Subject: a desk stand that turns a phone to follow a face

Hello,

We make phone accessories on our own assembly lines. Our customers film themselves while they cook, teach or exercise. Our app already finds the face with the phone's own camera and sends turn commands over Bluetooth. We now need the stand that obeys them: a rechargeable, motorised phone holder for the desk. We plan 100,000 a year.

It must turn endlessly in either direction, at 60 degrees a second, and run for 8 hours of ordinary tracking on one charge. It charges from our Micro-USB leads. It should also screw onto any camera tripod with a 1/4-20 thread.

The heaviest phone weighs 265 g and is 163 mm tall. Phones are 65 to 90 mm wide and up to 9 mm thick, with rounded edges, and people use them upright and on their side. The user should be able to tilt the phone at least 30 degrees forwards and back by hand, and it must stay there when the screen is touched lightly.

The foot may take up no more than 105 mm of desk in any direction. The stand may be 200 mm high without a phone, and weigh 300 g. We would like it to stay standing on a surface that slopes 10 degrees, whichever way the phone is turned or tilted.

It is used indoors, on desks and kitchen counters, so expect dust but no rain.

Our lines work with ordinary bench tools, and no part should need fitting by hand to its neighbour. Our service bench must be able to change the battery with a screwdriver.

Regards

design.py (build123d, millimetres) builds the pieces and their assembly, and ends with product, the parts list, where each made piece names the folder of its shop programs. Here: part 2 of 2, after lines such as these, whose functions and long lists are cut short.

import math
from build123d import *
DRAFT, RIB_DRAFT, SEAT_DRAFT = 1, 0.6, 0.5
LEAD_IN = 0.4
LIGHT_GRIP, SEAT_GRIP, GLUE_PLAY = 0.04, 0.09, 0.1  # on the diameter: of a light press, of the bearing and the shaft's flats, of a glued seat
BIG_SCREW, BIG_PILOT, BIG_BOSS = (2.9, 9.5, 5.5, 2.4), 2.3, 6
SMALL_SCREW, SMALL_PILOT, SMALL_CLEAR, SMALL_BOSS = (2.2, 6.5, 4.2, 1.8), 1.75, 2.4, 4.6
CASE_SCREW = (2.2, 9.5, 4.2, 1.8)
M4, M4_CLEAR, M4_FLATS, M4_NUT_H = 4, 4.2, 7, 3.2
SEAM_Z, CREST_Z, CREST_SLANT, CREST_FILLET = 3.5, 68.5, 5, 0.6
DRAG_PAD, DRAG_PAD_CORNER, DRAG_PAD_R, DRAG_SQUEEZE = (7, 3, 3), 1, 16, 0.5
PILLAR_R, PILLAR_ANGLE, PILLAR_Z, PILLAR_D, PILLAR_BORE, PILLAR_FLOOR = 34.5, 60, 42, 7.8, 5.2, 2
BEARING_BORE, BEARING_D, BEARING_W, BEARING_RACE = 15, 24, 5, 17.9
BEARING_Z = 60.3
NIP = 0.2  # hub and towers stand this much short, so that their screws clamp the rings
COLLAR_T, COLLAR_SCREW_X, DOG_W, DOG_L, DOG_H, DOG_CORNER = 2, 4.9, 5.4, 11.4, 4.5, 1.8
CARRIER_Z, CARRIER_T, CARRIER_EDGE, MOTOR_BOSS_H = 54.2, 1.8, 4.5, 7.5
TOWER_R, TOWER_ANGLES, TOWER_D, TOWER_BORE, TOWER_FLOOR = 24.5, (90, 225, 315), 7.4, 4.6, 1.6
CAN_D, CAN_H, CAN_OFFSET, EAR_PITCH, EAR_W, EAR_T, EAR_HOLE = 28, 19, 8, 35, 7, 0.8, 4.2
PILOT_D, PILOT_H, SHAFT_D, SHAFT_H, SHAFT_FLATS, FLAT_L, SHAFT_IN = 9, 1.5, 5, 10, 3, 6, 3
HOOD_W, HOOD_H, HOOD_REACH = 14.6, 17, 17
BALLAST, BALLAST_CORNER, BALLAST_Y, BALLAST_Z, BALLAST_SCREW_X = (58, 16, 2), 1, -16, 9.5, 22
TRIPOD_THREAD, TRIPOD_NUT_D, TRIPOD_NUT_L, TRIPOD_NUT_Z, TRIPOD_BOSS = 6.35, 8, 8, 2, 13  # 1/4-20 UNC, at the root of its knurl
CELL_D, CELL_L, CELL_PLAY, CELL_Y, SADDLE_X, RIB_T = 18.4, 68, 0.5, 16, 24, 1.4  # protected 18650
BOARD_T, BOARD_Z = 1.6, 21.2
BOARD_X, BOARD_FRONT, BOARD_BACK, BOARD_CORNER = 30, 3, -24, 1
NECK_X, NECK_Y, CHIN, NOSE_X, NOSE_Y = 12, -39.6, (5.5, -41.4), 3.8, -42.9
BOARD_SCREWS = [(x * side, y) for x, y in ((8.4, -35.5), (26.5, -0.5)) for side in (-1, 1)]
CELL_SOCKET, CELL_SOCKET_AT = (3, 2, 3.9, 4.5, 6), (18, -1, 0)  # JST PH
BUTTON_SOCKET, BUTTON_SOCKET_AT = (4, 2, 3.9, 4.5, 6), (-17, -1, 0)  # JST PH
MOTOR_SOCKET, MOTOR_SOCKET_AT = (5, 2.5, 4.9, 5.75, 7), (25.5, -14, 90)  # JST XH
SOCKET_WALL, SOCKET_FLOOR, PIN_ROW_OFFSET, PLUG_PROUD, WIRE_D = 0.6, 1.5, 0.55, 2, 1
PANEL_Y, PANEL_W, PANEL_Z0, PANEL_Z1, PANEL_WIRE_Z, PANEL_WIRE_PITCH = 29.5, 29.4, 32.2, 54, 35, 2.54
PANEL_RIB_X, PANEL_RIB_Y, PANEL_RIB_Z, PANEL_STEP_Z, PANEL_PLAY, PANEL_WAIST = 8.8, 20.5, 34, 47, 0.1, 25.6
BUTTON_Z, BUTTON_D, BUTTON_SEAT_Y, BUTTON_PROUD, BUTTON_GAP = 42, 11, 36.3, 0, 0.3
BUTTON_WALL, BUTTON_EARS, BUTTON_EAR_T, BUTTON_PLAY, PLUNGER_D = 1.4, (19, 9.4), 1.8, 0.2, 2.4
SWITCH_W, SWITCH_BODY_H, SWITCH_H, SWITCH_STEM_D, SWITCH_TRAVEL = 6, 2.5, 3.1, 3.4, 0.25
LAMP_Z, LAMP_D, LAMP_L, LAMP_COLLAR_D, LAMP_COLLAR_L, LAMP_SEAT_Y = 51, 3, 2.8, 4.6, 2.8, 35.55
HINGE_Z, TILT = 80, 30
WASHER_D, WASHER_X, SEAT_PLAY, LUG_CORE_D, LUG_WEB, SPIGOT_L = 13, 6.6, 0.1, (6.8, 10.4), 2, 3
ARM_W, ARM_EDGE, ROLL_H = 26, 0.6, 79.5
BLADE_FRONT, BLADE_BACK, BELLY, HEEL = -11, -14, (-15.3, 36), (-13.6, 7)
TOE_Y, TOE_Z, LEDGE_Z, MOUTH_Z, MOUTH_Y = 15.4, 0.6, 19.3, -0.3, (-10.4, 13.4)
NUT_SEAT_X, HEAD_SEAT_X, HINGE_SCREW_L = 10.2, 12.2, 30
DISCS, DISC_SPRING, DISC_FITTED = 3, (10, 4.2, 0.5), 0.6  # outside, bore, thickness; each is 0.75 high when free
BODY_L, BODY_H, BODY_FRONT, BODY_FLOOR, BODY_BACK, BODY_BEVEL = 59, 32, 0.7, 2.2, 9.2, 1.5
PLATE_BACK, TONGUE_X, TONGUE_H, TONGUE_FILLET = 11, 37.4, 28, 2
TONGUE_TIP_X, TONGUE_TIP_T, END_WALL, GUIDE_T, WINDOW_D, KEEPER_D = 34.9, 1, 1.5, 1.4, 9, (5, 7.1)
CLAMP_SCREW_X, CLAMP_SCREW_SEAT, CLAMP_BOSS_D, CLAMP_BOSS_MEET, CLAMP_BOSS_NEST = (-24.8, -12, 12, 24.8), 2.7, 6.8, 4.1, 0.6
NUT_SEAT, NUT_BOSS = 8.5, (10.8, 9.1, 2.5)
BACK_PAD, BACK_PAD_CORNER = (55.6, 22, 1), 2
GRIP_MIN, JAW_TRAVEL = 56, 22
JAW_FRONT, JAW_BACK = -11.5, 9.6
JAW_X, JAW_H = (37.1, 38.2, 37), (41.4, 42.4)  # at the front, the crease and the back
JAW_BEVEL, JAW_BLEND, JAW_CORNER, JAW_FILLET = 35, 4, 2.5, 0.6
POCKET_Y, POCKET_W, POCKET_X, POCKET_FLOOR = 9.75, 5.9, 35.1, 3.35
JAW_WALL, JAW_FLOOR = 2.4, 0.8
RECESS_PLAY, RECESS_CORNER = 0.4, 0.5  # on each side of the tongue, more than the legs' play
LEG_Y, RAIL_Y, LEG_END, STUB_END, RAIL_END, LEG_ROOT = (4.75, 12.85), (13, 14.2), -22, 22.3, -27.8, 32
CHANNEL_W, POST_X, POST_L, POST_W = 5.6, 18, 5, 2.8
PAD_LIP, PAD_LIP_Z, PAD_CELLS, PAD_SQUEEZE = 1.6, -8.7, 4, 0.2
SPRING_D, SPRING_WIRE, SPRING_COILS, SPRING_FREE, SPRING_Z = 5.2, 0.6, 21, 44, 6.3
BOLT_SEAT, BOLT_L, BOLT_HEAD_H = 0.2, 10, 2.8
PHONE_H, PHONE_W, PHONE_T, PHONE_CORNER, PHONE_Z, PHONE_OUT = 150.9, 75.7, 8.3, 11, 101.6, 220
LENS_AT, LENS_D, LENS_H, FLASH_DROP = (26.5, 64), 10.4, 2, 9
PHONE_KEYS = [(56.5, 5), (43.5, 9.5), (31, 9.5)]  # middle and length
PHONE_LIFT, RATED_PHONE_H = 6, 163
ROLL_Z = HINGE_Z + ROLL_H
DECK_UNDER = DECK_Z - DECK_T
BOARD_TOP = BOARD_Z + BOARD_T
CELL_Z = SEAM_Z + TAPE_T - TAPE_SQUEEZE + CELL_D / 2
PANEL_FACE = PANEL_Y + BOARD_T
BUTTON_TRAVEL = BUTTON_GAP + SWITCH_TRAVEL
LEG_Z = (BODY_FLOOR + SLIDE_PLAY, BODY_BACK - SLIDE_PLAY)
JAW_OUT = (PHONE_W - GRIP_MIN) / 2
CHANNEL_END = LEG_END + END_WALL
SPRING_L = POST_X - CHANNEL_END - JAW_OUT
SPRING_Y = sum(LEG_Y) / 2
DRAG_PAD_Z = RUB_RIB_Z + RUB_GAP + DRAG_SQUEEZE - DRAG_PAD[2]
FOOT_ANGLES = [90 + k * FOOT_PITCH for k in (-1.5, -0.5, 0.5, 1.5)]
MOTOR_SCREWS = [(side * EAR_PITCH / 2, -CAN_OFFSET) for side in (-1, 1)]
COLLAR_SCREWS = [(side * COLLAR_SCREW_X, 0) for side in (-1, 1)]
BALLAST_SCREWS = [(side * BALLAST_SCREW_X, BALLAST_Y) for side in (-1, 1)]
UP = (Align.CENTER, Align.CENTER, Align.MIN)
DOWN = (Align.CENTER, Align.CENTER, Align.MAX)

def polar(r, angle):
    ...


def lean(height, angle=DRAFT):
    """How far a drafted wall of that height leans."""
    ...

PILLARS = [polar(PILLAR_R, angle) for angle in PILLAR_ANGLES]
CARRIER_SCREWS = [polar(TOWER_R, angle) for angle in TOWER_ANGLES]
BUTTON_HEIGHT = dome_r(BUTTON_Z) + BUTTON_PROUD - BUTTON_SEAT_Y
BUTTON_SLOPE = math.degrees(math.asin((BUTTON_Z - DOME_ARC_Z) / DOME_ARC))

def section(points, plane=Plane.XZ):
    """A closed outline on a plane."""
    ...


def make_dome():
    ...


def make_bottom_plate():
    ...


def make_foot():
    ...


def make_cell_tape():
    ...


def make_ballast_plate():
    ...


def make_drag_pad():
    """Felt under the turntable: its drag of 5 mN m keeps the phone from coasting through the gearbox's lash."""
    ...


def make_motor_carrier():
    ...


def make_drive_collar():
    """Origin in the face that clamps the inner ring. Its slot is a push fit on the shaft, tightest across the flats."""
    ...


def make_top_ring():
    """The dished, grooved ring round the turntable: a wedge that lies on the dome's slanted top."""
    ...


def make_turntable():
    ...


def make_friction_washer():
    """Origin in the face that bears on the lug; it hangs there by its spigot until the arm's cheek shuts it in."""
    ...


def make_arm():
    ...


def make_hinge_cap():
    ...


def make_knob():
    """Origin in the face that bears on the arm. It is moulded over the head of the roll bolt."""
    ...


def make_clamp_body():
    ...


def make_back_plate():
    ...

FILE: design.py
def make_jaw():
    """As it stands when shut, on the +x side of the clamp."""
    crease, face = LEG_Z[0], BODY_L / 2
    with BuildPart() as jaw:
        # Head: its outer face and its ends curve from the crease into the back; the corners are well rounded
        with BuildSketch(Plane.XZ):
            with BuildLine():
                crown = TangentArc((JAW_X[1], crease), (JAW_X[2], JAW_BACK), tangent=polar(1, 90 + DRAFT))
                inside = [(face + lean(abs(z - crease), RIB_DRAFT), z) for z in (JAW_BACK, crease, JAW_FRONT)]
                Polyline(crown @ 1, *inside, (JAW_X[0], JAW_FRONT), crown @ 0)
            make_face()
        extrude(amount=JAW_H[1], both=True)
        with BuildSketch(Plane.YZ):
            with BuildLine():
                blend = JernArc((JAW_H[1] / 2, crease), polar(1, 90 + DRAFT), JAW_BLEND, JAW_BEVEL - DRAFT)
                back_y = (blend @ 1).X - lean(JAW_BACK - (blend @ 1).Y, JAW_BEVEL)
                Polyline(blend @ 1, (back_y, JAW_BACK), (0, JAW_BACK), (0, JAW_FRONT), (JAW_H[0] / 2, JAW_FRONT), blend @ 0)
            make_face()
            mirror(about=Plane.YZ)
        extrude(amount=2 * face, mode=Mode.INTERSECT)
        fillet([edge for edge in jaw.edges() if edge.center().X > JAW_X[2] - 1 and edge.bounding_box().size.Z > 0.5], JAW_CORNER)
        fillet([edge for edge in jaw.edges() if edge.center().X > face + 1 and not JAW_FRONT + 0.01 < edge.center().Z < JAW_BACK - 0.01], JAW_FILLET)

        # Recess for the back plate's tongue, and the two square pockets under it
        with BuildSketch(Plane.XY.offset(LEG_Z[1])):
            RectangleRounded(2 * POCKET_X, TONGUE_H + 2 * RECESS_PLAY, RECESS_CORNER)
        extrude(amount=PLATE_BACK, mode=Mode.SUBTRACT)
        with BuildSketch(Plane.XY.offset(LEG_Z[1])):
            with GridLocations(1, 2 * POCKET_Y, 1, 2):
                Rectangle(2 * POCKET_X, POCKET_W)
        extrude(amount=POCKET_FLOOR - LEG_Z[1], taper=RIB_DRAFT, mode=Mode.SUBTRACT)

        # A long leg, and a stub with a slim rail, run past those of the other jaw: 35 mm stay guided when it is wide open
        with BuildSketch(Plane.XY.offset(crease)) as legs:
            for end, y0, y1 in ((LEG_END, *LEG_Y), (STUB_END, -RAIL_Y[1], -LEG_Y[0]), (RAIL_END, -RAIL_Y[1], -RAIL_Y[0])):
                with Locations((end, y0)):
                    Rectangle(LEG_ROOT - end, y1 - y0, align=(Align.MIN, Align.MIN))
            chamfer([corner for corner in legs.vertices() if corner.X < face and abs(corner.Y) <= LEG_Y[1] + 0.01], LEAD_IN)
        extrude(amount=LEG_Z[1] - crease, taper=RIB_DRAFT)
        chamfer(jaw.edges().filter_by(Axis.Y).filter_by_position(Axis.X, STUB_END, STUB_END + 1).sort_by(Axis.Z)[-1], LEAD_IN)

        # The pockets run on as round-bottomed channels; the spring lies in the long one, against its end wall
        with BuildPart(mode=Mode.SUBTRACT):
            with BuildSketch(Plane.YZ):
                with BuildLine():
                    bottom = CenterArc((SPRING_Y, SPRING_Z), CHANNEL_W / 2, 180 + DRAFT, 180 - 2 * DRAFT)
                    flare = CHANNEL_W / 2 + lean(LEG_Z[1] - SPRING_Z)
                    Polyline(bottom @ 1, (SPRING_Y + flare, LEG_Z[1]), (SPRING_Y - flare, LEG_Z[1]), bottom @ 0)
                make_face()
                mirror(about=Plane.YZ)
            extrude(amount=LEG_ROOT, both=True)
            with BuildSketch(Plane.XY.offset(crease)):
                for end, y in ((CHANNEL_END, SPRING_Y), (STUB_END - 1, -SPRING_Y)):
                    with Locations((end, y)):
                        Rectangle(POCKET_X - end, 2 * CHANNEL_W, align=(Align.MIN, Align.CENTER))
            extrude(amount=PLATE_BACK, taper=-RIB_DRAFT, mode=Mode.INTERSECT)

        # The body's post comes up through this slot, whose end stops the opening
        with BuildSketch(Plane.XY.offset(crease)):
            with Locations((POST_X - JAW_TRAVEL, SPRING_Y)):
                Rectangle(JAW_TRAVEL + POST_L + 0.3, POST_W + 0.5, align=(Align.MIN, Align.CENTER))
        extrude(amount=SPRING_Z - crease, mode=Mode.SUBTRACT)

        # Trough for the pad, and coring behind it
        back, side_y = JAW_X[1] - JAW_WALL, JAW_H[1] / 2 - JAW_WALL
        with BuildSketch(Plane.XY.offset(JAW_FRONT)):
            grown = lean(JAW_FLOOR - JAW_FRONT, RIB_DRAFT)
            Rectangle(2 * (back + grown), 2 * (side_y + grown))
        extrude(amount=JAW_FLOOR - JAW_FRONT, taper=RIB_DRAFT, mode=Mode.SUBTRACT)
        core_x, core_w = (face + 1.6 + back - 0.4) / 2, back - face - 2
        with BuildSketch(Plane.XY.offset(JAW_FLOOR)):
            with Locations((core_x, 0)):
                Rectangle(core_w, 2 * LEG_Y[0] - 0.2)
        extrude(amount=LEG_Z[1] - 1.6 - JAW_FLOOR, taper=DRAFT, mode=Mode.SUBTRACT)
        with BuildSketch(Plane.XY.offset(JAW_FLOOR)):
            with Locations(*[(core_x, side * (RAIL_Y[1] + side_y) / 2) for side in (-1, 1)]):
                Rectangle(core_w, side_y - RAIL_Y[1] - 0.2)
        extrude(amount=4.4, taper=10, mode=Mode.SUBTRACT)
    return jaw.part


def make_jaw_pad():
    """In the jaw's frame; its lip keeps the phone from tipping out."""
    grip, back, length = GRIP_MIN / 2 - PAD_SQUEEZE, JAW_X[1] - JAW_WALL, JAW_H[1] - 2 * JAW_WALL
    with BuildPart() as pad:
        extrude(section([(back, JAW_FLOOR), (grip, JAW_FLOOR), (grip, PAD_LIP_Z + 0.8), (grip - PAD_LIP, PAD_LIP_Z - 0.8), (grip - PAD_LIP, JAW_FRONT + 1),
                         (grip - PAD_LIP + 1, JAW_FRONT), (back + lean(JAW_FLOOR - JAW_FRONT, RIB_DRAFT), JAW_FRONT)]), length / 2, both=True)
        with BuildSketch(Plane.YZ.offset(back + 1)):
            with Locations((0, (JAW_FLOOR + JAW_FRONT) / 2)), GridLocations(length / PAD_CELLS - 0.6, 1, PAD_CELLS, 1):
                RectangleRounded(5.5, 6, 1.5)
        extrude(amount=-5, taper=2, mode=Mode.SUBTRACT)
    return pad.part


def make_back_pad():
    with BuildPart() as pad:
        with BuildSketch():
            RectangleRounded(*BACK_PAD[:2], BACK_PAD_CORNER)
            Circle(WINDOW_D / 2, mode=Mode.SUBTRACT)
        extrude(amount=BACK_PAD[2])
    return pad.part


def make_jaw_spring():
    with BuildPart() as spring:
        with BuildSketch():
            Circle(SPRING_D / 2)
            Circle(SPRING_D / 2 - SPRING_WIRE, mode=Mode.SUBTRACT)
        extrude(amount=SPRING_L)
    return spring.part


def make_button():
    """Origin in the face of the ears that rests on the dome's ribs; z points out of the dome, y down."""
    height, slope = BUTTON_HEIGHT, BUTTON_SLOPE
    with BuildPart() as button:
        Cone(BUTTON_D / 2, BUTTON_D / 2 - lean(2 * height, RIB_DRAFT), 2 * height, align=UP)
        split(bisect_by=Plane.XY.offset(height).rotated((slope, 0, 0)), keep=Keep.BOTTOM)
        fillet(button.faces().filter_by(GeomType.PLANE).sort_by(Axis.Z)[-1].edges(), 0.6)
        with BuildSketch():
            RectangleRounded(*BUTTON_EARS, 1)
            Circle(BUTTON_D / 2)
        extrude(amount=-BUTTON_EAR_T)
        with BuildPart(mode=Mode.SUBTRACT):
            with Locations((0, 0, -BUTTON_EAR_T)):
                Cone(BUTTON_D / 2 - BUTTON_WALL, BUTTON_D / 2 - BUTTON_WALL - lean(2 * height), 2 * height, align=UP)
            split(bisect_by=Plane.XY.offset(height - BUTTON_WALL).rotated((slope, 0, 0)), keep=Keep.BOTTOM)
        tip = PANEL_FACE + SWITCH_H + BUTTON_GAP - BUTTON_SEAT_Y
        with Locations((0, 0, tip)):
            Cone(PLUNGER_D / 2, PLUNGER_D / 2 + 0.1, height - BUTTON_WALL / 2 - tip, align=UP)
    return button.part


def make_light_pipe():
    with BuildPart() as pipe:
        revolve(section([(0, -LAMP_COLLAR_L), (LAMP_COLLAR_D / 2 - 0.1, -LAMP_COLLAR_L), (LAMP_COLLAR_D / 2, 0), (LAMP_D / 2, 0), (LAMP_D / 2, LAMP_L - 0.3),
                         (LAMP_D / 2 - 0.3, LAMP_L), (0, LAMP_L)]), Axis.Z)
    return pipe.part


BOARD_HALF = [(BOARD_X, BOARD_FRONT), (BOARD_X, BOARD_BACK), (NECK_X, BOARD_BACK), (NECK_X, NECK_Y), CHIN, (NOSE_X, NOSE_Y)]
PANEL_WIRES = [((k - 1.5) * PANEL_WIRE_PITCH, PANEL_WIRE_Z - BUTTON_Z) for k in range(4)]


def make_main_board():
    with BuildPart() as board:
        with BuildSketch() as outline:
            Polygon(*[(-x, y) for x, y in BOARD_HALF], *BOARD_HALF[::-1], align=None)
            fillet(outline.vertices(), BOARD_CORNER)
            with Locations(*BOARD_SCREWS):
                Circle(SMALL_CLEAR / 2, mode=Mode.SUBTRACT)
        extrude(amount=BOARD_T)
    return board.part


def make_button_board():
    """Origin under the switch. Its head lies between the dome's bosses, its waist between the floor's pillars."""
    with BuildPart() as board:
        with BuildSketch() as outline:
            for width, bottom in ((PANEL_WAIST, PANEL_Z0), (PANEL_W, PILLAR_Z + 1)):
                with Locations((0, (bottom + PANEL_Z1) / 2 - BUTTON_Z)):
                    Rectangle(width, PANEL_Z1 - bottom)
            fillet(outline.vertices(), 0.8)
            with Locations(*PANEL_WIRES):
                Circle(WIRE_D / 2, mode=Mode.SUBTRACT)
        extrude(amount=BOARD_T)
    return board.part


# Bought parts

def make_socket(ways, pitch, over, width, height):
    length = (ways - 1) * pitch + over
    with BuildPart() as socket:
        Box(length, width, height, align=UP)
        with Locations((0, 0, SOCKET_FLOOR)):
            Box(length - 2 * SOCKET_WALL, width - 2 * SOCKET_WALL, height, align=UP, mode=Mode.SUBTRACT)
            with Locations((0, width / 2)):
                Box(pitch, width, height, align=UP, mode=Mode.SUBTRACT)
    return socket.part


def make_plug(ways, pitch, over, width, height):
    length = (ways - 1) * pitch + over
    with BuildPart() as plug:
        with Locations((0, 0, SOCKET_FLOOR)):
            Box(length - 2 * SOCKET_WALL + LIGHT_GRIP, width - 2 * SOCKET_WALL + LIGHT_GRIP, height - SOCKET_FLOOR, align=UP)
            with Locations((0, width / 4)):
                Box(pitch - 0.2, width / 2, height - SOCKET_FLOOR, align=UP)
        with Locations((0, 0, height)):
            Box(length, width, PLUG_PROUD, align=UP)
    return plug.part


def make_switch_body():
    with BuildPart() as body:
        Box(SWITCH_W, SWITCH_W, SWITCH_BODY_H, align=UP)
        with Locations((0, 0, 1)):
            Cylinder(SWITCH_STEM_D / 2 + 0.05, SWITCH_H, align=UP, mode=Mode.SUBTRACT)
    return body.part


def make_switch_stem():
    with BuildPart() as stem:
        with Locations((0, 0, SWITCH_H)):
            Cylinder(SWITCH_STEM_D / 2, SWITCH_H - 1 - SWITCH_TRAVEL, align=DOWN)
    return stem.part


def make_stepper():
    """Origin on the shaft, in the mounting face."""
    with BuildPart() as motor:
        with Locations((0, -CAN_OFFSET)):
            Cylinder(CAN_D / 2, CAN_H, align=DOWN)
            fillet(motor.edges().filter_by(GeomType.CIRCLE).sort_by(Axis.Z)[0], 1)
            Box(HOOD_W, HOOD_REACH, HOOD_H, align=(Align.CENTER, Align.MAX, Align.MAX))
        with BuildSketch():
            with Locations((0, -CAN_OFFSET)):
                SlotCenterToCenter(EAR_PITCH, EAR_W)
            with Locations(*MOTOR_SCREWS):
                Circle(EAR_HOLE / 2, mode=Mode.SUBTRACT)
        extrude(amount=-EAR_T)
        Cylinder(PILOT_D / 2, PILOT_H, align=UP)
        Cylinder(SHAFT_D / 2 + 0.03, 2 * SHAFT_IN, mode=Mode.SUBTRACT)
    return motor.part


def make_stepper_shaft():
    with BuildPart() as shaft:
        with Locations((0, 0, SHAFT_H)):
            Cylinder(SHAFT_D / 2, SHAFT_H + SHAFT_IN, align=DOWN)
            with GridLocations(SHAFT_FLATS + SHAFT_D, 1, 2, 1):
                Box(SHAFT_D, SHAFT_D, FLAT_L, align=DOWN, mode=Mode.SUBTRACT)
    return shaft.part


def make_ring(bore, outside, height):
    """A bearing's ring, standing on z = 0."""
    with BuildPart() as ring:
        with BuildSketch():
            Circle(outside / 2)
            Circle(bore / 2, mode=Mode.SUBTRACT)
        extrude(amount=height)
    return ring.part


def make_disc_spring():
    """As fitted, standing on its outer edge."""
    outside, bore, thickness = DISC_SPRING
    with BuildPart() as disc:
        revolve(section([(outside / 2, 0), (outside / 2, thickness), (bore / 2, DISC_FITTED), (bore / 2, DISC_FITTED - thickness)]), Axis.Z)
    return disc.part


def make_insert(thread, outside, length):
    with BuildPart() as insert:
        Cylinder(outside / 2, length, align=DOWN)
        Cylinder(thread / 2, length, align=DOWN, mode=Mode.SUBTRACT)
    return insert.part


def make_cell():
    with BuildPart() as cell:
        Cylinder(CELL_D / 2, CELL_L, rotation=(0, 90, 0))
        fillet(cell.edges().filter_by(GeomType.CIRCLE), 0.8)
    return cell.part


def make_tapping_screw(d, length, head_d, head_h):
    with BuildPart() as screw:
        revolve(section([(0, -length), (0.1 * d, -length), (d / 2, 0.8 * d - length), (d / 2, 0), (head_d / 2, 0), (head_d / 2, 0.55 * head_h),
                         (head_d / 3, head_h), (0, head_h)]), Axis.Z)
        with Locations((0, 0, head_h)), PolarLocations(0, 2, angular_range=180):
            Box(head_d / 2, d / 5, head_h / 2, align=DOWN, mode=Mode.SUBTRACT)
    return screw.part


def make_hinge_screw():
    with BuildPart() as screw:
        revolve(section([(0, -HINGE_SCREW_L), (1.55, -HINGE_SCREW_L), (M4 / 2, 0.5 - HINGE_SCREW_L), (M4 / 2, 0), (3.8, 0), (3.8, 0.35), (3.2, 1.3), (1.6, 2.2), (0, 2.2)]), Axis.Z)
        with BuildSketch(Plane.XY.offset(2.2)):
            RegularPolygon(1.25, 6, major_radius=False)
        extrude(amount=-1.3, mode=Mode.SUBTRACT)
    return screw.part


def make_lock_nut():
    with BuildPart() as nut:
        with BuildSketch():
            RegularPolygon(M4_FLATS / 2, 6, major_radius=False)
        extrude(amount=M4_NUT_H)
        with Locations((0, 0, M4_NUT_H)):
            Cone(3.3, 2.8, 1.8, align=UP)
        Cylinder(M4 / 2, 5, align=UP, mode=Mode.SUBTRACT)
    return nut.part


def make_knob_nut():
    with BuildPart() as nut:
        with BuildSketch():
            RegularPolygon(M4_FLATS / 2, 6, major_radius=False)
            Circle(M4 / 2, mode=Mode.SUBTRACT)
        extrude(amount=M4_NUT_H)
    return nut.part


def make_roll_bolt():
    with BuildPart() as bolt:
        Cylinder(M4 / 2, BOLT_L, align=DOWN)
        chamfer(bolt.edges().filter_by(GeomType.CIRCLE).sort_by(Axis.Z)[0], 0.45)
        with BuildSketch():
            RegularPolygon(M4_FLATS / 2, 6, major_radius=False)
        extrude(amount=BOLT_HEAD_H)
    return bolt.part


def make_phone():
    """Origin in the middle of its back; z points out of the back."""
    with BuildPart() as phone:
        with BuildSketch():
            RectangleRounded(PHONE_W, PHONE_H, PHONE_CORNER)
        extrude(amount=-PHONE_T)
        fillet(phone.edges().filter_by(Plane.XY), 3)
        with Locations(LENS_AT):
            Cylinder(LENS_D / 2, LENS_H, align=UP)
            with Locations((0, 0, LENS_H)):
                Cylinder(LENS_D / 2 - 0.8, 0.3, align=DOWN, mode=Mode.SUBTRACT)
                Cylinder(1, 0.8, align=DOWN, mode=Mode.SUBTRACT)
            with Locations((0, -FLASH_DROP)):
                Cylinder(0.7, 1, mode=Mode.SUBTRACT)
        with BuildSketch(Plane.YZ.offset(-PHONE_W / 2 + 1)):
            for y, length in PHONE_KEYS:
                with Locations((y, -PHONE_T / 2)):
                    SlotOverall(length, 2)
        extrude(amount=-1.5)
    return phone.part


def socket_place(at):
    """The middle of a socket whose row of pins is centred on at."""
    return Location((at[0], at[1], BOARD_TOP), (0, 0, at[2])) * Pos(0, -PIN_ROW_OFFSET)


def plug_wires(socket, at):
    """Where the wires leave a plug."""
    ways, pitch, _, _, height = socket
    return [tuple((socket_place(at) * Pos((k - (ways - 1) / 2) * pitch, PIN_ROW_OFFSET, height + PLUG_PROUD)).position) for k in range(ways)]


def lead(colours, starts, heading, stations, ends):
    """Wires side by side from their starts, through stations (middle, direction, step from wire to wire), down into a plug."""
    wires = []
    for k, (colour, start, end) in enumerate(zip(colours, starts, ends)):
        shift = k - (len(colours) - 1) / 2
        between = [["base", [m + shift * s for m, s in zip(middle, step)], way] for middle, way, step in stations]
        wires.append({"d": WIRE_D, "finish": f"{colour} plastic", "through": [["base", list(start), heading], *between, ["base", list(end), [0, 0, -1]]]})
    return wires


def copies(name, count):
    return [f"{name}-{k + 1}" for k in range(count)]


if __name__ == "__main__":
    hinge = Pos(0, 0, HINGE_Z)
    clamp = Location((0, 0, ROLL_Z), (90, 0, 0))
    sides = [clamp, clamp * Rot(Z=180)]
    outward = [hinge * Rot(Y=-90), hinge * Rot(Y=90)]
    front, flip = Rot(X=-90), Rot(X=180)
    switch = Pos(0, PANEL_FACE, BUTTON_Z) * front
    big_screw, small_screw, case_screw = [make_tapping_screw(*size) for size in (BIG_SCREW, SMALL_SCREW, CASE_SCREW)]
    stack = [Pos(0, 0, HEAD_SEAT_X + (k + k % 2) * DISC_FITTED) * Rot(X=180 * (k % 2)) for k in range(DISCS)]
    foot, washer, cap, jaw, jaw_pad, spring = make_foot(), make_friction_washer(), make_hinge_cap(), make_jaw(), make_jaw_pad(), make_jaw_spring()

    assembly = Compound(children=[
        Location() * make_dome(),  # Dome-1
        Location() * make_top_ring(),  # Top ring-1
        Location() * make_bottom_plate(),  # Bottom plate-1
        *[Rot(Z=angle) * foot for angle in FOOT_ANGLES],  # Foot
        Pos(0, 0, TRIPOD_NUT_Z + TRIPOD_NUT_L) * make_insert(TRIPOD_THREAD, TRIPOD_NUT_D, TRIPOD_NUT_L),  # Tripod nut-1
        *[Pos(x, y, PILLAR_Z - PILLAR_FLOOR) * flip * case_screw for x, y in PILLARS],  # Case screw
        Pos(0, BALLAST_Y, BALLAST_Z) * make_ballast_plate(),  # Ballast plate-1
        *[Pos(x, y, BALLAST_Z + BALLAST[2]) * small_screw for x, y in BALLAST_SCREWS],  # Ballast screw
        Pos(0, CELL_Y, SEAM_Z) * make_cell_tape(),  # Cell tape-1
        Pos(0, CELL_Y, CELL_Z) * make_cell(),  # Cell-1
        Pos(0, 0, BOARD_Z) * make_main_board(),  # Main board-1
        *[Pos(x, y, BOARD_TOP) * small_screw for x, y in BOARD_SCREWS],  # Board screw
        socket_place(CELL_SOCKET_AT) * make_socket(*CELL_SOCKET),  # Cell socket-1
        socket_place(CELL_SOCKET_AT) * make_plug(*CELL_SOCKET),  # Cell plug-1
        socket_place(MOTOR_SOCKET_AT) * make_socket(*MOTOR_SOCKET),  # Motor socket-1
        socket_place(MOTOR_SOCKET_AT) * make_plug(*MOTOR_SOCKET),  # Motor plug-1
        socket_place(BUTTON_SOCKET_AT) * make_socket(*BUTTON_SOCKET),  # Panel socket-1
        socket_place(BUTTON_SOCKET_AT) * make_plug(*BUTTON_SOCKET),  # Panel plug-1
        Location((0, PANEL_Y, BUTTON_Z), (90, 180, 0)) * make_button_board(),  # Button board-1
        switch * make_switch_body(),  # Switch-1
        switch * make_switch_stem(),  # Switch stem-1
        Pos(0, BUTTON_SEAT_Y, BUTTON_Z) * front * make_button(),  # Button-1
        Pos(0, LAMP_SEAT_Y, LAMP_Z) * front * make_light_pipe(),  # Light pipe-1
        Location() * make_motor_carrier(),  # Motor carrier-1
        *[Pos(x, y, DECK_UNDER - NIP - TOWER_FLOOR) * flip * small_screw for x, y in CARRIER_SCREWS],  # Carrier screw
        Pos(0, 0, CARRIER_Z) * make_stepper(),  # Pan motor-1
        Pos(0, 0, CARRIER_Z) * make_stepper_shaft(),  # Pan motor shaft-1
        *[Pos(x, y, CARRIER_Z - EAR_T) * flip * big_screw for x, y in MOTOR_SCREWS],  # Motor screw
        Pos(0, 0, BEARING_Z) * make_ring(BEARING_RACE + 0.1, BEARING_D, BEARING_W),  # Bearing outer ring-1
        Pos(0, 0, BEARING_Z) * make_ring(BEARING_BORE, BEARING_RACE, BEARING_W),  # Bearing inner ring-1
        Pos(0, 0, BEARING_Z) * make_drive_collar(),  # Drive collar-1
        *[Pos(x, y, BEARING_Z - COLLAR_T) * flip * small_screw for x, y in COLLAR_SCREWS],  # Collar screw
        Pos(0, DRAG_PAD_R, DRAG_PAD_Z) * make_drag_pad(),  # Drag pad-1
        Location() * make_turntable(),  # Turntable-1
        *[side * Pos(0, 0, WASHER_X) * washer for side in outward],  # Friction washer
        hinge * make_arm(),  # Arm-1
        *[outward[0] * place * make_disc_spring() for place in stack],  # Disc spring
        outward[0] * Pos(0, 0, HEAD_SEAT_X + DISCS * DISC_FITTED) * make_hinge_screw(),  # Hinge screw-1
        outward[1] * Pos(0, 0, NUT_SEAT_X) * Rot(Z=90) * make_lock_nut(),  # Hinge nut-1
        *[side * Pos(0, 0, ARM_W / 2) * cap for side in outward],  # Hinge cap
        clamp * make_clamp_body(),  # Clamp body-1
        clamp * make_back_plate(),  # Back plate-1
        clamp * make_back_pad(),  # Back pad-1
        *[clamp * Pos(x, 0, CLAMP_SCREW_SEAT) * flip * small_screw for x in CLAMP_SCREW_X],  # Clamp screw
        *[side * Pos(JAW_OUT, 0, 0) * jaw for side in sides],  # Jaw
        *[side * Pos(JAW_OUT, 0, 0) * jaw_pad for side in sides],  # Jaw pad
        *[side * Pos(POST_X - SPRING_L, SPRING_Y, SPRING_Z) * Rot(Y=90) * spring for side in sides],  # Jaw spring
        clamp * Pos(0, 0, NUT_SEAT) * flip * make_knob_nut(),  # Knob nut-1
        clamp * Pos(0, 0, -BLADE_BACK) * make_knob(),  # Knob-1
        clamp * Pos(0, 0, BOLT_SEAT - BLADE_BACK) * make_roll_bolt(),  # Roll bolt-1
        Location((0, 0, PHONE_Z + PHONE_H / 2), (90, 0, 0)) * make_phone(),  # Phone-1
    ])

    GLOSS, MATT, RUBBER = "#2b2b2e plastic", "#414144 plastic", "black rubber"
    STEPPER = "geared stepper motor 28BYJ-48, 5 V 1 W, 64:1 gearbox"
    SWITCH = "tactile switch 6 x 6 x 3.1, 12 V 50 mA, operating force 3.4 N (350 gf), spring return"
    BIG, SMALL = {"bought": "TAPPING 2.9x9.5"}, {"bought": "TAPPING 2.2x6.5"}
    NYLON = {"finish": "white plastic", "material": "PA6", "grams": 0.3}
    X, Y, Z, NX, NY, NZ = [1, 0, 0], [0, 1, 0], [0, 0, 1], [-1, 0, 0], [0, -1, 0], [0, 0, -1]

    product = {
        "name": "Auto face tracking phone holder",
        "yearly": 100000,
        "pieces": {
            "Dome": {"folder": "dome", "material": "ABS", "finish": GLOSS},
            "Top ring": {"folder": "top_ring", "material": "ABS", "finish": MATT},
            "Bottom plate": {"folder": "bottom_plate", "material": "ABS", "finish": GLOSS},
            "Foot": {"folder": "foot", "material": "rubber EPDM", "finish": RUBBER},
            "Ballast plate": {"folder": "ballast_plate", "material": "steel", "finish": "zinc steel"},
            "Cell tape": {"folder": "cell_tape", "material": "foam", "finish": "black foam"},
            "Main board": {"folder": "main_board", "material": "FR4", "finish": "green plastic"},
            "Button board": {"folder": "button_board", "material": "FR4", "finish": "green plastic"},
            "Button": {"folder": "button", "material": "ABS", "finish": MATT},
            "Light pipe": {"folder": "light_pipe", "material": "PC", "finish": "clear"},
            "Motor carrier": {"folder": "motor_carrier", "material": "ABS", "finish": MATT},
            "Drive collar": {"folder": "drive_collar", "material": "acetal (POM)", "finish": "white plastic"},
            "Drag pad": {"folder": "drag_pad", "material": "felt", "finish": "black felt"},
            "Turntable": {"folder": "turntable", "material": "ABS", "finish": MATT},
            "Friction washer": {"folder": "friction_washer", "material": "PA6", "finish": "black plastic"},
            "Arm": {"folder": "arm", "material": "PA6-GF30", "finish": MATT},
            "Hinge cap": {"folder": "hinge_cap", "material": "PP", "finish": MATT},
            "Clamp body": {"folder": "clamp_body", "material": "ABS", "finish": MATT},
            "Back plate": {"folder": "back_plate", "material": "PC-ABS", "finish": MATT},
            "Back pad": {"folder": "back_pad", "material": "rubber EPDM", "finish": RUBBER},
            "Jaw": {"folder": "jaw", "material": "PC-ABS", "finish": MATT},
            "Jaw pad": {"folder": "jaw_pad", "material": "rubber EPDM", "finish": RUBBER},
            "Jaw spring": {"folder": "jaw_spring", "material": "spring steel", "finish": "steel"},
            "Knob": {"folder": "knob", "material": "ABS", "finish": MATT},
            "Tripod nut": {"bought": "brass heat-set insert 1/4-20 UNC x 8, knurled", "material": "brass", "finish": "brass", "grams": 1.3,
                           "threads": [{"male": False, "d": TRIPOD_THREAD, "pitch": 1.27, "from": [0, 0, 0], "to": [0, 0, -TRIPOD_NUT_L]}]},
            "Cell": {"bought": "lithium-ion cell 18650, 3.7 V 2000 mAh, with protection circuit and 10k NTC thermistor", "finish": "blue plastic", "grams": 45},
            "Cell socket": {"bought": "JST B3B-PH-K socket, 2 A", **NYLON},
            "Cell plug": {"bought": "JST PHR-3 plug, 2 A", **NYLON},
            "Motor socket": {"bought": "JST B5B-XH-A socket, 3 A", **NYLON},
            "Motor plug": {"bought": "JST XHP-5 plug, 3 A", **NYLON},
            "Panel socket": {"bought": "JST B4B-PH-K socket, 2 A", **NYLON},
            "Panel plug": {"bought": "JST PHR-4 plug, 2 A", **NYLON},
            "Switch": {"bought": SWITCH, "finish": "steel", "grams": 0.2},
            "Switch stem": {"bought": SWITCH, "finish": "black plastic", "grams": 0.05},
            "Pan motor": {"bought": STEPPER, "material": "steel", "finish": "zinc steel", "grams": 33},
            "Pan motor shaft": {"bought": STEPPER, "material": "brass", "finish": "brass", "grams": 2},
            "Bearing outer ring": {"bought": "BEARING 6802", "grams": 4.5},
            "Bearing inner ring": {"bought": "BEARING 6802", "grams": 2.5},
            "Case screw": {"bought": "TAPPING 2.2x9.5"}, "Motor screw": BIG,
            "Ballast screw": SMALL, "Board screw": SMALL, "Carrier screw": SMALL, "Collar screw": SMALL, "Clamp screw": SMALL,
            "Disc spring": {"bought": "disc spring 10 x 4.2 x 0.5, free height 0.75, DIN 2093", "material": "spring steel", "finish": "blackened steel", "grams": 0.25},
            "Hinge screw": {"bought": "ISO7380 M4x30"},
            "Hinge nut": {"bought": "ISO10511 M4"},
            "Roll bolt": {"bought": "ISO4017 M4x10"},
            "Knob nut": {"bought": "ISO4032 M4", "material": "brass", "finish": "brass"},
            "Phone": {"bought": "smartphone 150.9 x 75.7 x 8.3", "prop": True, "finish": "#9fe0f2 paint", "grams": 194},
        },
        "bodies": {
            "base": ["Dome-1"],
            "button": ["Button-1"],
            "switch": ["Switch stem-1"],
            "turntable": ["Turntable-1", "Bearing inner ring-1", "Drive collar-1", "Pan motor shaft-1", *copies("Collar screw", 2), *copies("Friction washer", 2)],
            "arm": ["Arm-1", *copies("Disc spring", DISCS), "Hinge screw-1", "Hinge nut-1", *copies("Hinge cap", 2)],
            "clamp": ["Clamp body-1", "Back plate-1", "Back pad-1", "Knob nut-1", *copies("Clamp screw", 4), *copies("Jaw spring", 2)],
            "knob": ["Knob-1", "Roll bolt-1"],
            "right jaw": ["Jaw-1", "Jaw pad-1"],
            "left jaw": ["Jaw-2", "Jaw pad-2"],
            "phone": ["Phone-1"],
        },
        "joins": [
            *[[name, "Bottom plate-1", "glue"] for name in copies("Foot", 4)],
            ["Tripod nut-1", "Bottom plate-1", "press"],  # set hot: the plastic flows into its knurl, which is not drawn
            ["Cell tape-1", "Bottom plate-1", "glue"], ["Cell-1", "Cell tape-1", "glue"],
            *[[f"{name} socket-1", "Main board-1", "solder"] for name in ("Cell", "Motor", "Panel")],
            *[[f"{name} plug-1", f"{name} socket-1", "press"] for name in ("Cell", "Motor", "Panel")],  # held by their friction locks
            ["Switch-1", "Button board-1", "solder"],
            ["Light pipe-1", "Dome-1", "glue"],
            # The bearing's seats only centre it: screws clamp each ring against its shoulder
            ["Bearing outer ring-1", "Dome-1", "press"], ["Bearing inner ring-1", "Turntable-1", "press"],
            ["Motor carrier-1", "Dome-1", "press"], ["Pan motor shaft-1", "Drive collar-1", "press"],
            ["Drag pad-1", "Dome-1", "glue"],
            *[[name, "Arm-1", "snap"] for name in copies("Hinge cap", 2)],
            ["Knob-1", "Roll bolt-1", "overmould"], ["Knob nut-1", "Back plate-1", "press"],
            ["Back pad-1", "Clamp body-1", "glue"], ["Jaw pad-1", "Jaw-1", "glue"], ["Jaw pad-2", "Jaw-2", "glue"],
        ],
        "joints": [
            {"name": "pan", "type": "hinge", "on": "base", "moves": "turntable", "at": [0, 0, BEARING_Z + BEARING_W / 2], "axis": Z},
            # The hinge screw squeezes the disc springs by 0.45 mm, to 240 N: a friction of 0.53 N m, and 0.33 when the plastic has settled by 0.08 mm.
            {"name": "tilt", "type": "hinge", "on": "turntable", "moves": "arm", "at": [0, 0, HINGE_Z], "axis": X, "range": [-TILT, TILT],
             "holds_by": ["Friction washer-1", "Arm-1"]},
            # Phones up to 90 mm wide roll past the ledge once they are pushed up, this one by 6 mm.
            {"name": "roll", "type": "hinge", "on": "arm", "moves": "clamp", "at": [0, BLADE_FRONT, ROLL_Z], "axis": Y, "holds_by": ["Knob-1", "Arm-1"], "after": {"knob": 90, "phone": PHONE_OUT}},
            {"name": "knob", "type": "screw", "on": "clamp", "moves": "knob", "at": [0, BLADE_BACK, ROLL_Z], "axis": NY, "pitch": 0.7, "range": [0, 8 * 360], "comes_out": True},
            # The legs run greased. Each jaw grips with 3.6 N when shut, 10 N on this phone and 18 N wide open
            {"name": "right jaw", "type": "slide", "on": "clamp", "moves": "right jaw", "at": [BODY_L / 2, -SPRING_Z, ROLL_Z], "axis": X, "range": [-JAW_OUT, JAW_TRAVEL - JAW_OUT],
             "after": {"phone": PHONE_OUT}},
            {"name": "left jaw", "type": "slide", "on": "clamp", "moves": "left jaw", "at": [-BODY_L / 2, -SPRING_Z, ROLL_Z], "axis": NX, "range": [-JAW_OUT, JAW_TRAVEL - JAW_OUT],
             "after": {"phone": PHONE_OUT}},
            {"name": "phone", "type": "slide", "on": "clamp", "moves": "phone", "at": [0, PHONE_T / 2, ROLL_Z], "axis": Z, "range": [LEDGE_Z + HINGE_Z - lean(-BLADE_FRONT + 3) - PHONE_Z, PHONE_OUT], "comes_out": True,
             "holds_by": ["Jaw pad-1", "Phone-1"]},
            # The button floats by its gap, and the switch's own spring returns both
            {"name": "button", "type": "slide", "on": "base", "moves": "button", "at": [0, BUTTON_SEAT_Y, BUTTON_Z], "axis": NY, "range": [0, BUTTON_TRAVEL], "holds_by": "hand"},
            {"name": "switch", "type": "slide", "on": "base", "moves": "switch", "at": [0, PANEL_FACE + SWITCH_H, BUTTON_Z], "axis": NY, "range": [0, SWITCH_TRAVEL]},
        ],
        "followers": [{"joint": "switch", "between": ["Switch stem-1", "Button-1"], "toward": -1}],
        "stops": [
            *[{"joint": "tilt", "at": angle, "between": ["Arm-1", "Turntable-1"]} for angle in (-TILT, TILT)],
            *[{"joint": joint, "at": at, "between": [name, "Clamp body-1"]} for joint, name in (("right jaw", "Jaw-1"), ("left jaw", "Jaw-2")) for at in (-JAW_OUT, JAW_TRAVEL - JAW_OUT)],
            {"joint": "button", "at": 0, "between": ["Button-1", "Dome-1"]},
            {"joint": "switch", "at": SWITCH_TRAVEL, "between": ["Switch stem-1", "Switch-1"]},
        ],
        "springs": [{"copy": f"Jaw spring-{k}", "from": ["clamp", [side * POST_X, -SPRING_Z, ROLL_Z + side * SPRING_Y]],
                     "to": [body, [side * (POST_X - SPRING_L), -SPRING_Z, ROLL_Z + side * SPRING_Y]]} for k, side, body in ((1, 1, "right jaw"), (2, -1, "left jaw"))],
        "drives": [{"joint": "pan", "by": ["Pan motor-1", "Pan motor shaft-1"], "rated": 0.03, "peak": 0.034, "speed": 60}],
        "tools": [{"on": "Clamp body-1", "at": [0, PHONE_T / 2, PHONE_Z + RATED_PHONE_H / 2], "payload_kg": 0.265}],

        # Rails: VBUS, 5 V 1 A, from the Micro-USB socket J1 to the charger U1 and through the diode D2 to VSYS.
        #   VBAT, 3.7 V 0.4 A, from the protected cell by its lead (plus, minus, thermistor) to BT1 and through the fuse F1.
        #   VSYS, 0.4 A, for U2 and U3: from VBUS while it is plugged in, so that the charger sees only the cell; else from VBAT through the transistor Q1.
        #   VMOT, 5.9 V 0.2 A, from the step-up converter U2, for the motor; +3V3, 20 mA, from the regulator U3, for the Bluetooth controller U4.
        # Pan motor: four phases of 5 V 0.1 A, two at a time, switched by the Darlington array U5, by the five-wire lead to J3.
        # Button and lamps: an input and two outputs of U4, by the four-wire lead to J4. A long press turns U2 and U5 off, which stops the motor.
        # The motor's lead is 125 mm long and the button's 120: they are plugged in with the floor held 80 mm off, and their slack folds round the motor.
        "cables": [
            *lead(("red", "black", "white"), [(CELL_L / 2 - 3 + k * 1.3, CELL_Y, CELL_Z + CELL_D / 2) for k in (-1, 0, 1)], Z,
                  [((27, 13, 36), [-0.3, -0.4, 0.8], (1.4, 0, 0)), ((21.5, 4.5, 40.5), [-0.5, -0.85, 0], (1.8, 0, 0))], plug_wires(CELL_SOCKET, CELL_SOCKET_AT)),
            *lead(("blue", "pink", "yellow", "orange", "red"), [(-k * 1.2, -CAN_OFFSET - HOOD_REACH, CARRIER_Z - 6) for k in range(-2, 3)], NY,
                  [((0, -33, 39), NZ, (-1.2, 0, 0)), ((0.5, -23, 28.5), Y, (-1.2, 0, 0)), ((5, -2, 29), [0.2, 1, 0], (-1.3, 0, 0)), ((7, 14, 37), Z, (-1.3, 0, 0)),
                   ((10.5, 9.5, 48), [0.6, -0.8, 0.2], (-1.1, -0.8, 0)), ((23, -3, 49), [0.5, -0.85, 0], (-1.2, -0.6, 0)), ((25.5, -14, 41), NZ, (-1.2, 1.2, 0))],
                  plug_wires(MOTOR_SOCKET, MOTOR_SOCKET_AT)),
            *lead(("red", "black", "green", "blue"), [(x, PANEL_Y, PANEL_WIRE_Z) for x, _ in PANEL_WIRES], NY,
                  [((-0.5, 24, 41), Z, (2, 0, 0)), ((-2, 19, 50), NY, (1.4, 0, 0)), ((-3, 14, 41), NZ, (1.4, 0, 0)), ((-4.5, 5, 29), [-0.15, -1, 0], (1.4, 0, 0)),
                   ((-9, -12, 29), [-0.45, -0.9, 0], (1.5, 0, 0)), ((-16, -21, 38), [-0.4, 0, 0.9], (1.5, 0, 0)), ((-19.5, -10, 47.5), Y, (1.5, 0, 0))],
                  plug_wires(BUTTON_SOCKET, BUTTON_SOCKET_AT)),
        ],
        "order": [
            {"put": ["Dome-1"]},
            {"put": ["Bearing outer ring-1", "Bearing inner ring-1"], "from": NZ, "travel": 70},
            {"put": ["Drag pad-1"], "from": Z, "travel": 15},
            {"put": ["Turntable-1"], "from": Z, "travel": 20},
            {"put": ["Drive collar-1"], "from": NZ, "travel": 70},
            {"put": copies("Collar screw", 2), "from": NZ, "travel": 70},
            {"put": ["Light pipe-1"], "path": [[0, -15, 0], [0, 0, -60]]},
            {"put": ["Button-1"], "path": [[0, -4, 0], [0, 0, -60]]},
            {"group": "panel", "steps": [{"put": ["Button board-1"]}, {"put": ["Switch-1", "Switch stem-1"], "from": Y, "travel": 10}]},
            {"put": ["@panel"], "from": NZ, "travel": 60},
            {"put": ["Top ring-1"], "from": Z, "travel": 30},
            {"put": ["Motor carrier-1"], "from": NZ, "travel": 70},
            {"put": copies("Carrier screw", 3), "from": NZ, "travel": 70},
            {"put": ["Pan motor-1", "Pan motor shaft-1"], "from": NZ, "travel": 70},
            {"put": copies("Motor screw", 2), "from": NZ, "travel": 70},
            {"group": "floor", "steps": [
                {"put": ["Bottom plate-1"]},
                {"put": ["Tripod nut-1"], "from": Z, "travel": 40},
                {"put": ["Ballast plate-1"], "from": Z, "travel": 40},
                {"put": copies("Ballast screw", 2), "from": Z, "travel": 40},
                {"put": ["Cell tape-1"], "from": Z, "travel": 40},
                {"put": ["Cell-1"], "from": Z, "travel": 40},
                {"group": "board", "steps": [{"put": ["Main board-1"]}, {"put": ["Cell socket-1", "Motor socket-1", "Panel socket-1"], "from": Z, "travel": 15}]},
                {"put": ["@board"], "from": Z, "travel": 30},
                {"put": copies("Board screw", 4), "from": Z, "travel": 30},
                {"put": ["Cell plug-1", "Motor plug-1", "Panel plug-1"], "from": Z, "travel": 20}]},
            {"put": ["@floor"], "from": NZ, "travel": 80},
            {"put": copies("Case screw", 4), "from": NZ, "travel": 60},
            {"put": copies("Foot", 4), "from": NZ, "travel": 10},
            {"put": ["Friction washer-1"], "from": NX, "travel": 45},
            {"put": ["Friction washer-2"], "from": X, "travel": 45},
            {"put": ["Arm-1"], "from": Z, "travel": 25},
            {"put": ["Hinge nut-1"], "from": X, "travel": 40},
            {"group": "pivot", "steps": [{"put": ["Hinge screw-1"]}, *[{"put": [name], "from": X, "travel": 35} for name in copies("Disc spring", DISCS)[::-1]]]},
            {"put": ["@pivot"], "from": NX, "travel": 65},
            {"put": ["Hinge cap-1"], "path": [[-4, 0, 0], [0, 0, 3], [-30, 0, 0]]},
            {"put": ["Hinge cap-2"], "path": [[4, 0, 0], [0, 0, 3], [30, 0, 0]]},
            {"group": "clamp", "steps": [
                {"put": ["Clamp body-1"]},
                *[{"put": [name], "from": NY, "travel": 30} for name in copies("Jaw", 2)],
                # Each spring goes into its open channel, between the leg's end wall and the body's post, and stays there by its own force; the plate is only a lid
                {"put": copies("Jaw spring", 2), "from": NY, "travel": 15},
                {"group": "plate", "steps": [{"put": ["Back plate-1"]}, {"put": ["Knob nut-1"], "from": Y, "travel": 20}]},
                {"put": ["@plate"], "from": NY, "travel": 15},
                {"put": copies("Clamp screw", 4), "from": Y, "travel": 25},
                {"put": ["Back pad-1"], "from": Y, "travel": 20},
                {"put": copies("Jaw pad", 2), "from": Y, "travel": 20}]},
            {"put": ["@clamp"], "from": Y, "travel": 70},
            {"group": "knob", "steps": [{"put": ["Roll bolt-1"]}, {"put": ["Knob-1"], "from": NY, "travel": 20}]},
            {"put": ["@knob"], "from": NY, "travel": 40},
            {"put": ["Phone-1"], "from": Z, "travel": 80},
        ],
        "show": [
            {"move": {"button": BUTTON_TRAVEL}, "seconds": 0.2},
            {"move": {"button": 0}, "light": True, "seconds": 0.2},
            {"move": {"pan": 45}, "seconds": 0.8},
            {"move": {"pan": -20, "tilt": 20}, "seconds": 1.2},
            {"move": {"right jaw": 8, "left jaw": 8, "phone": PHONE_LIFT}, "seconds": 0.5},
            {"move": {"right jaw": 0, "left jaw": 0, "knob": 90}, "seconds": 0.5},
            {"move": {"roll": 90}, "seconds": 0.8},
            {"move": {"knob": 0, "tilt": 0}, "seconds": 0.5},
            {"move": {"pan": 180}, "seconds": 3.4, "steady": True},
        ],
        # Power is the mean of tracking; turning without a pause takes 1.4 W, and the cell then lasts 5 hours.
        "spec": {"grams": 295, "volts": 3.7, "watts": 0.8, "run_hours": 8, "mates": [["Tripod nut-1", "1/4-20"]],
                 "work": [{"drive": "pan", "by": "motor", "out": "pan", "travel": 360, "newtons": 12, "rated": 30}],
                 "loads": [{"joint": "tilt", "newton_metres": 0.25}, {"joint": "roll", "newton_metres": 0.2},
                           {"joint": "button", "newtons": 50}, {"joint": "right jaw", "newtons": 50}]},
    }
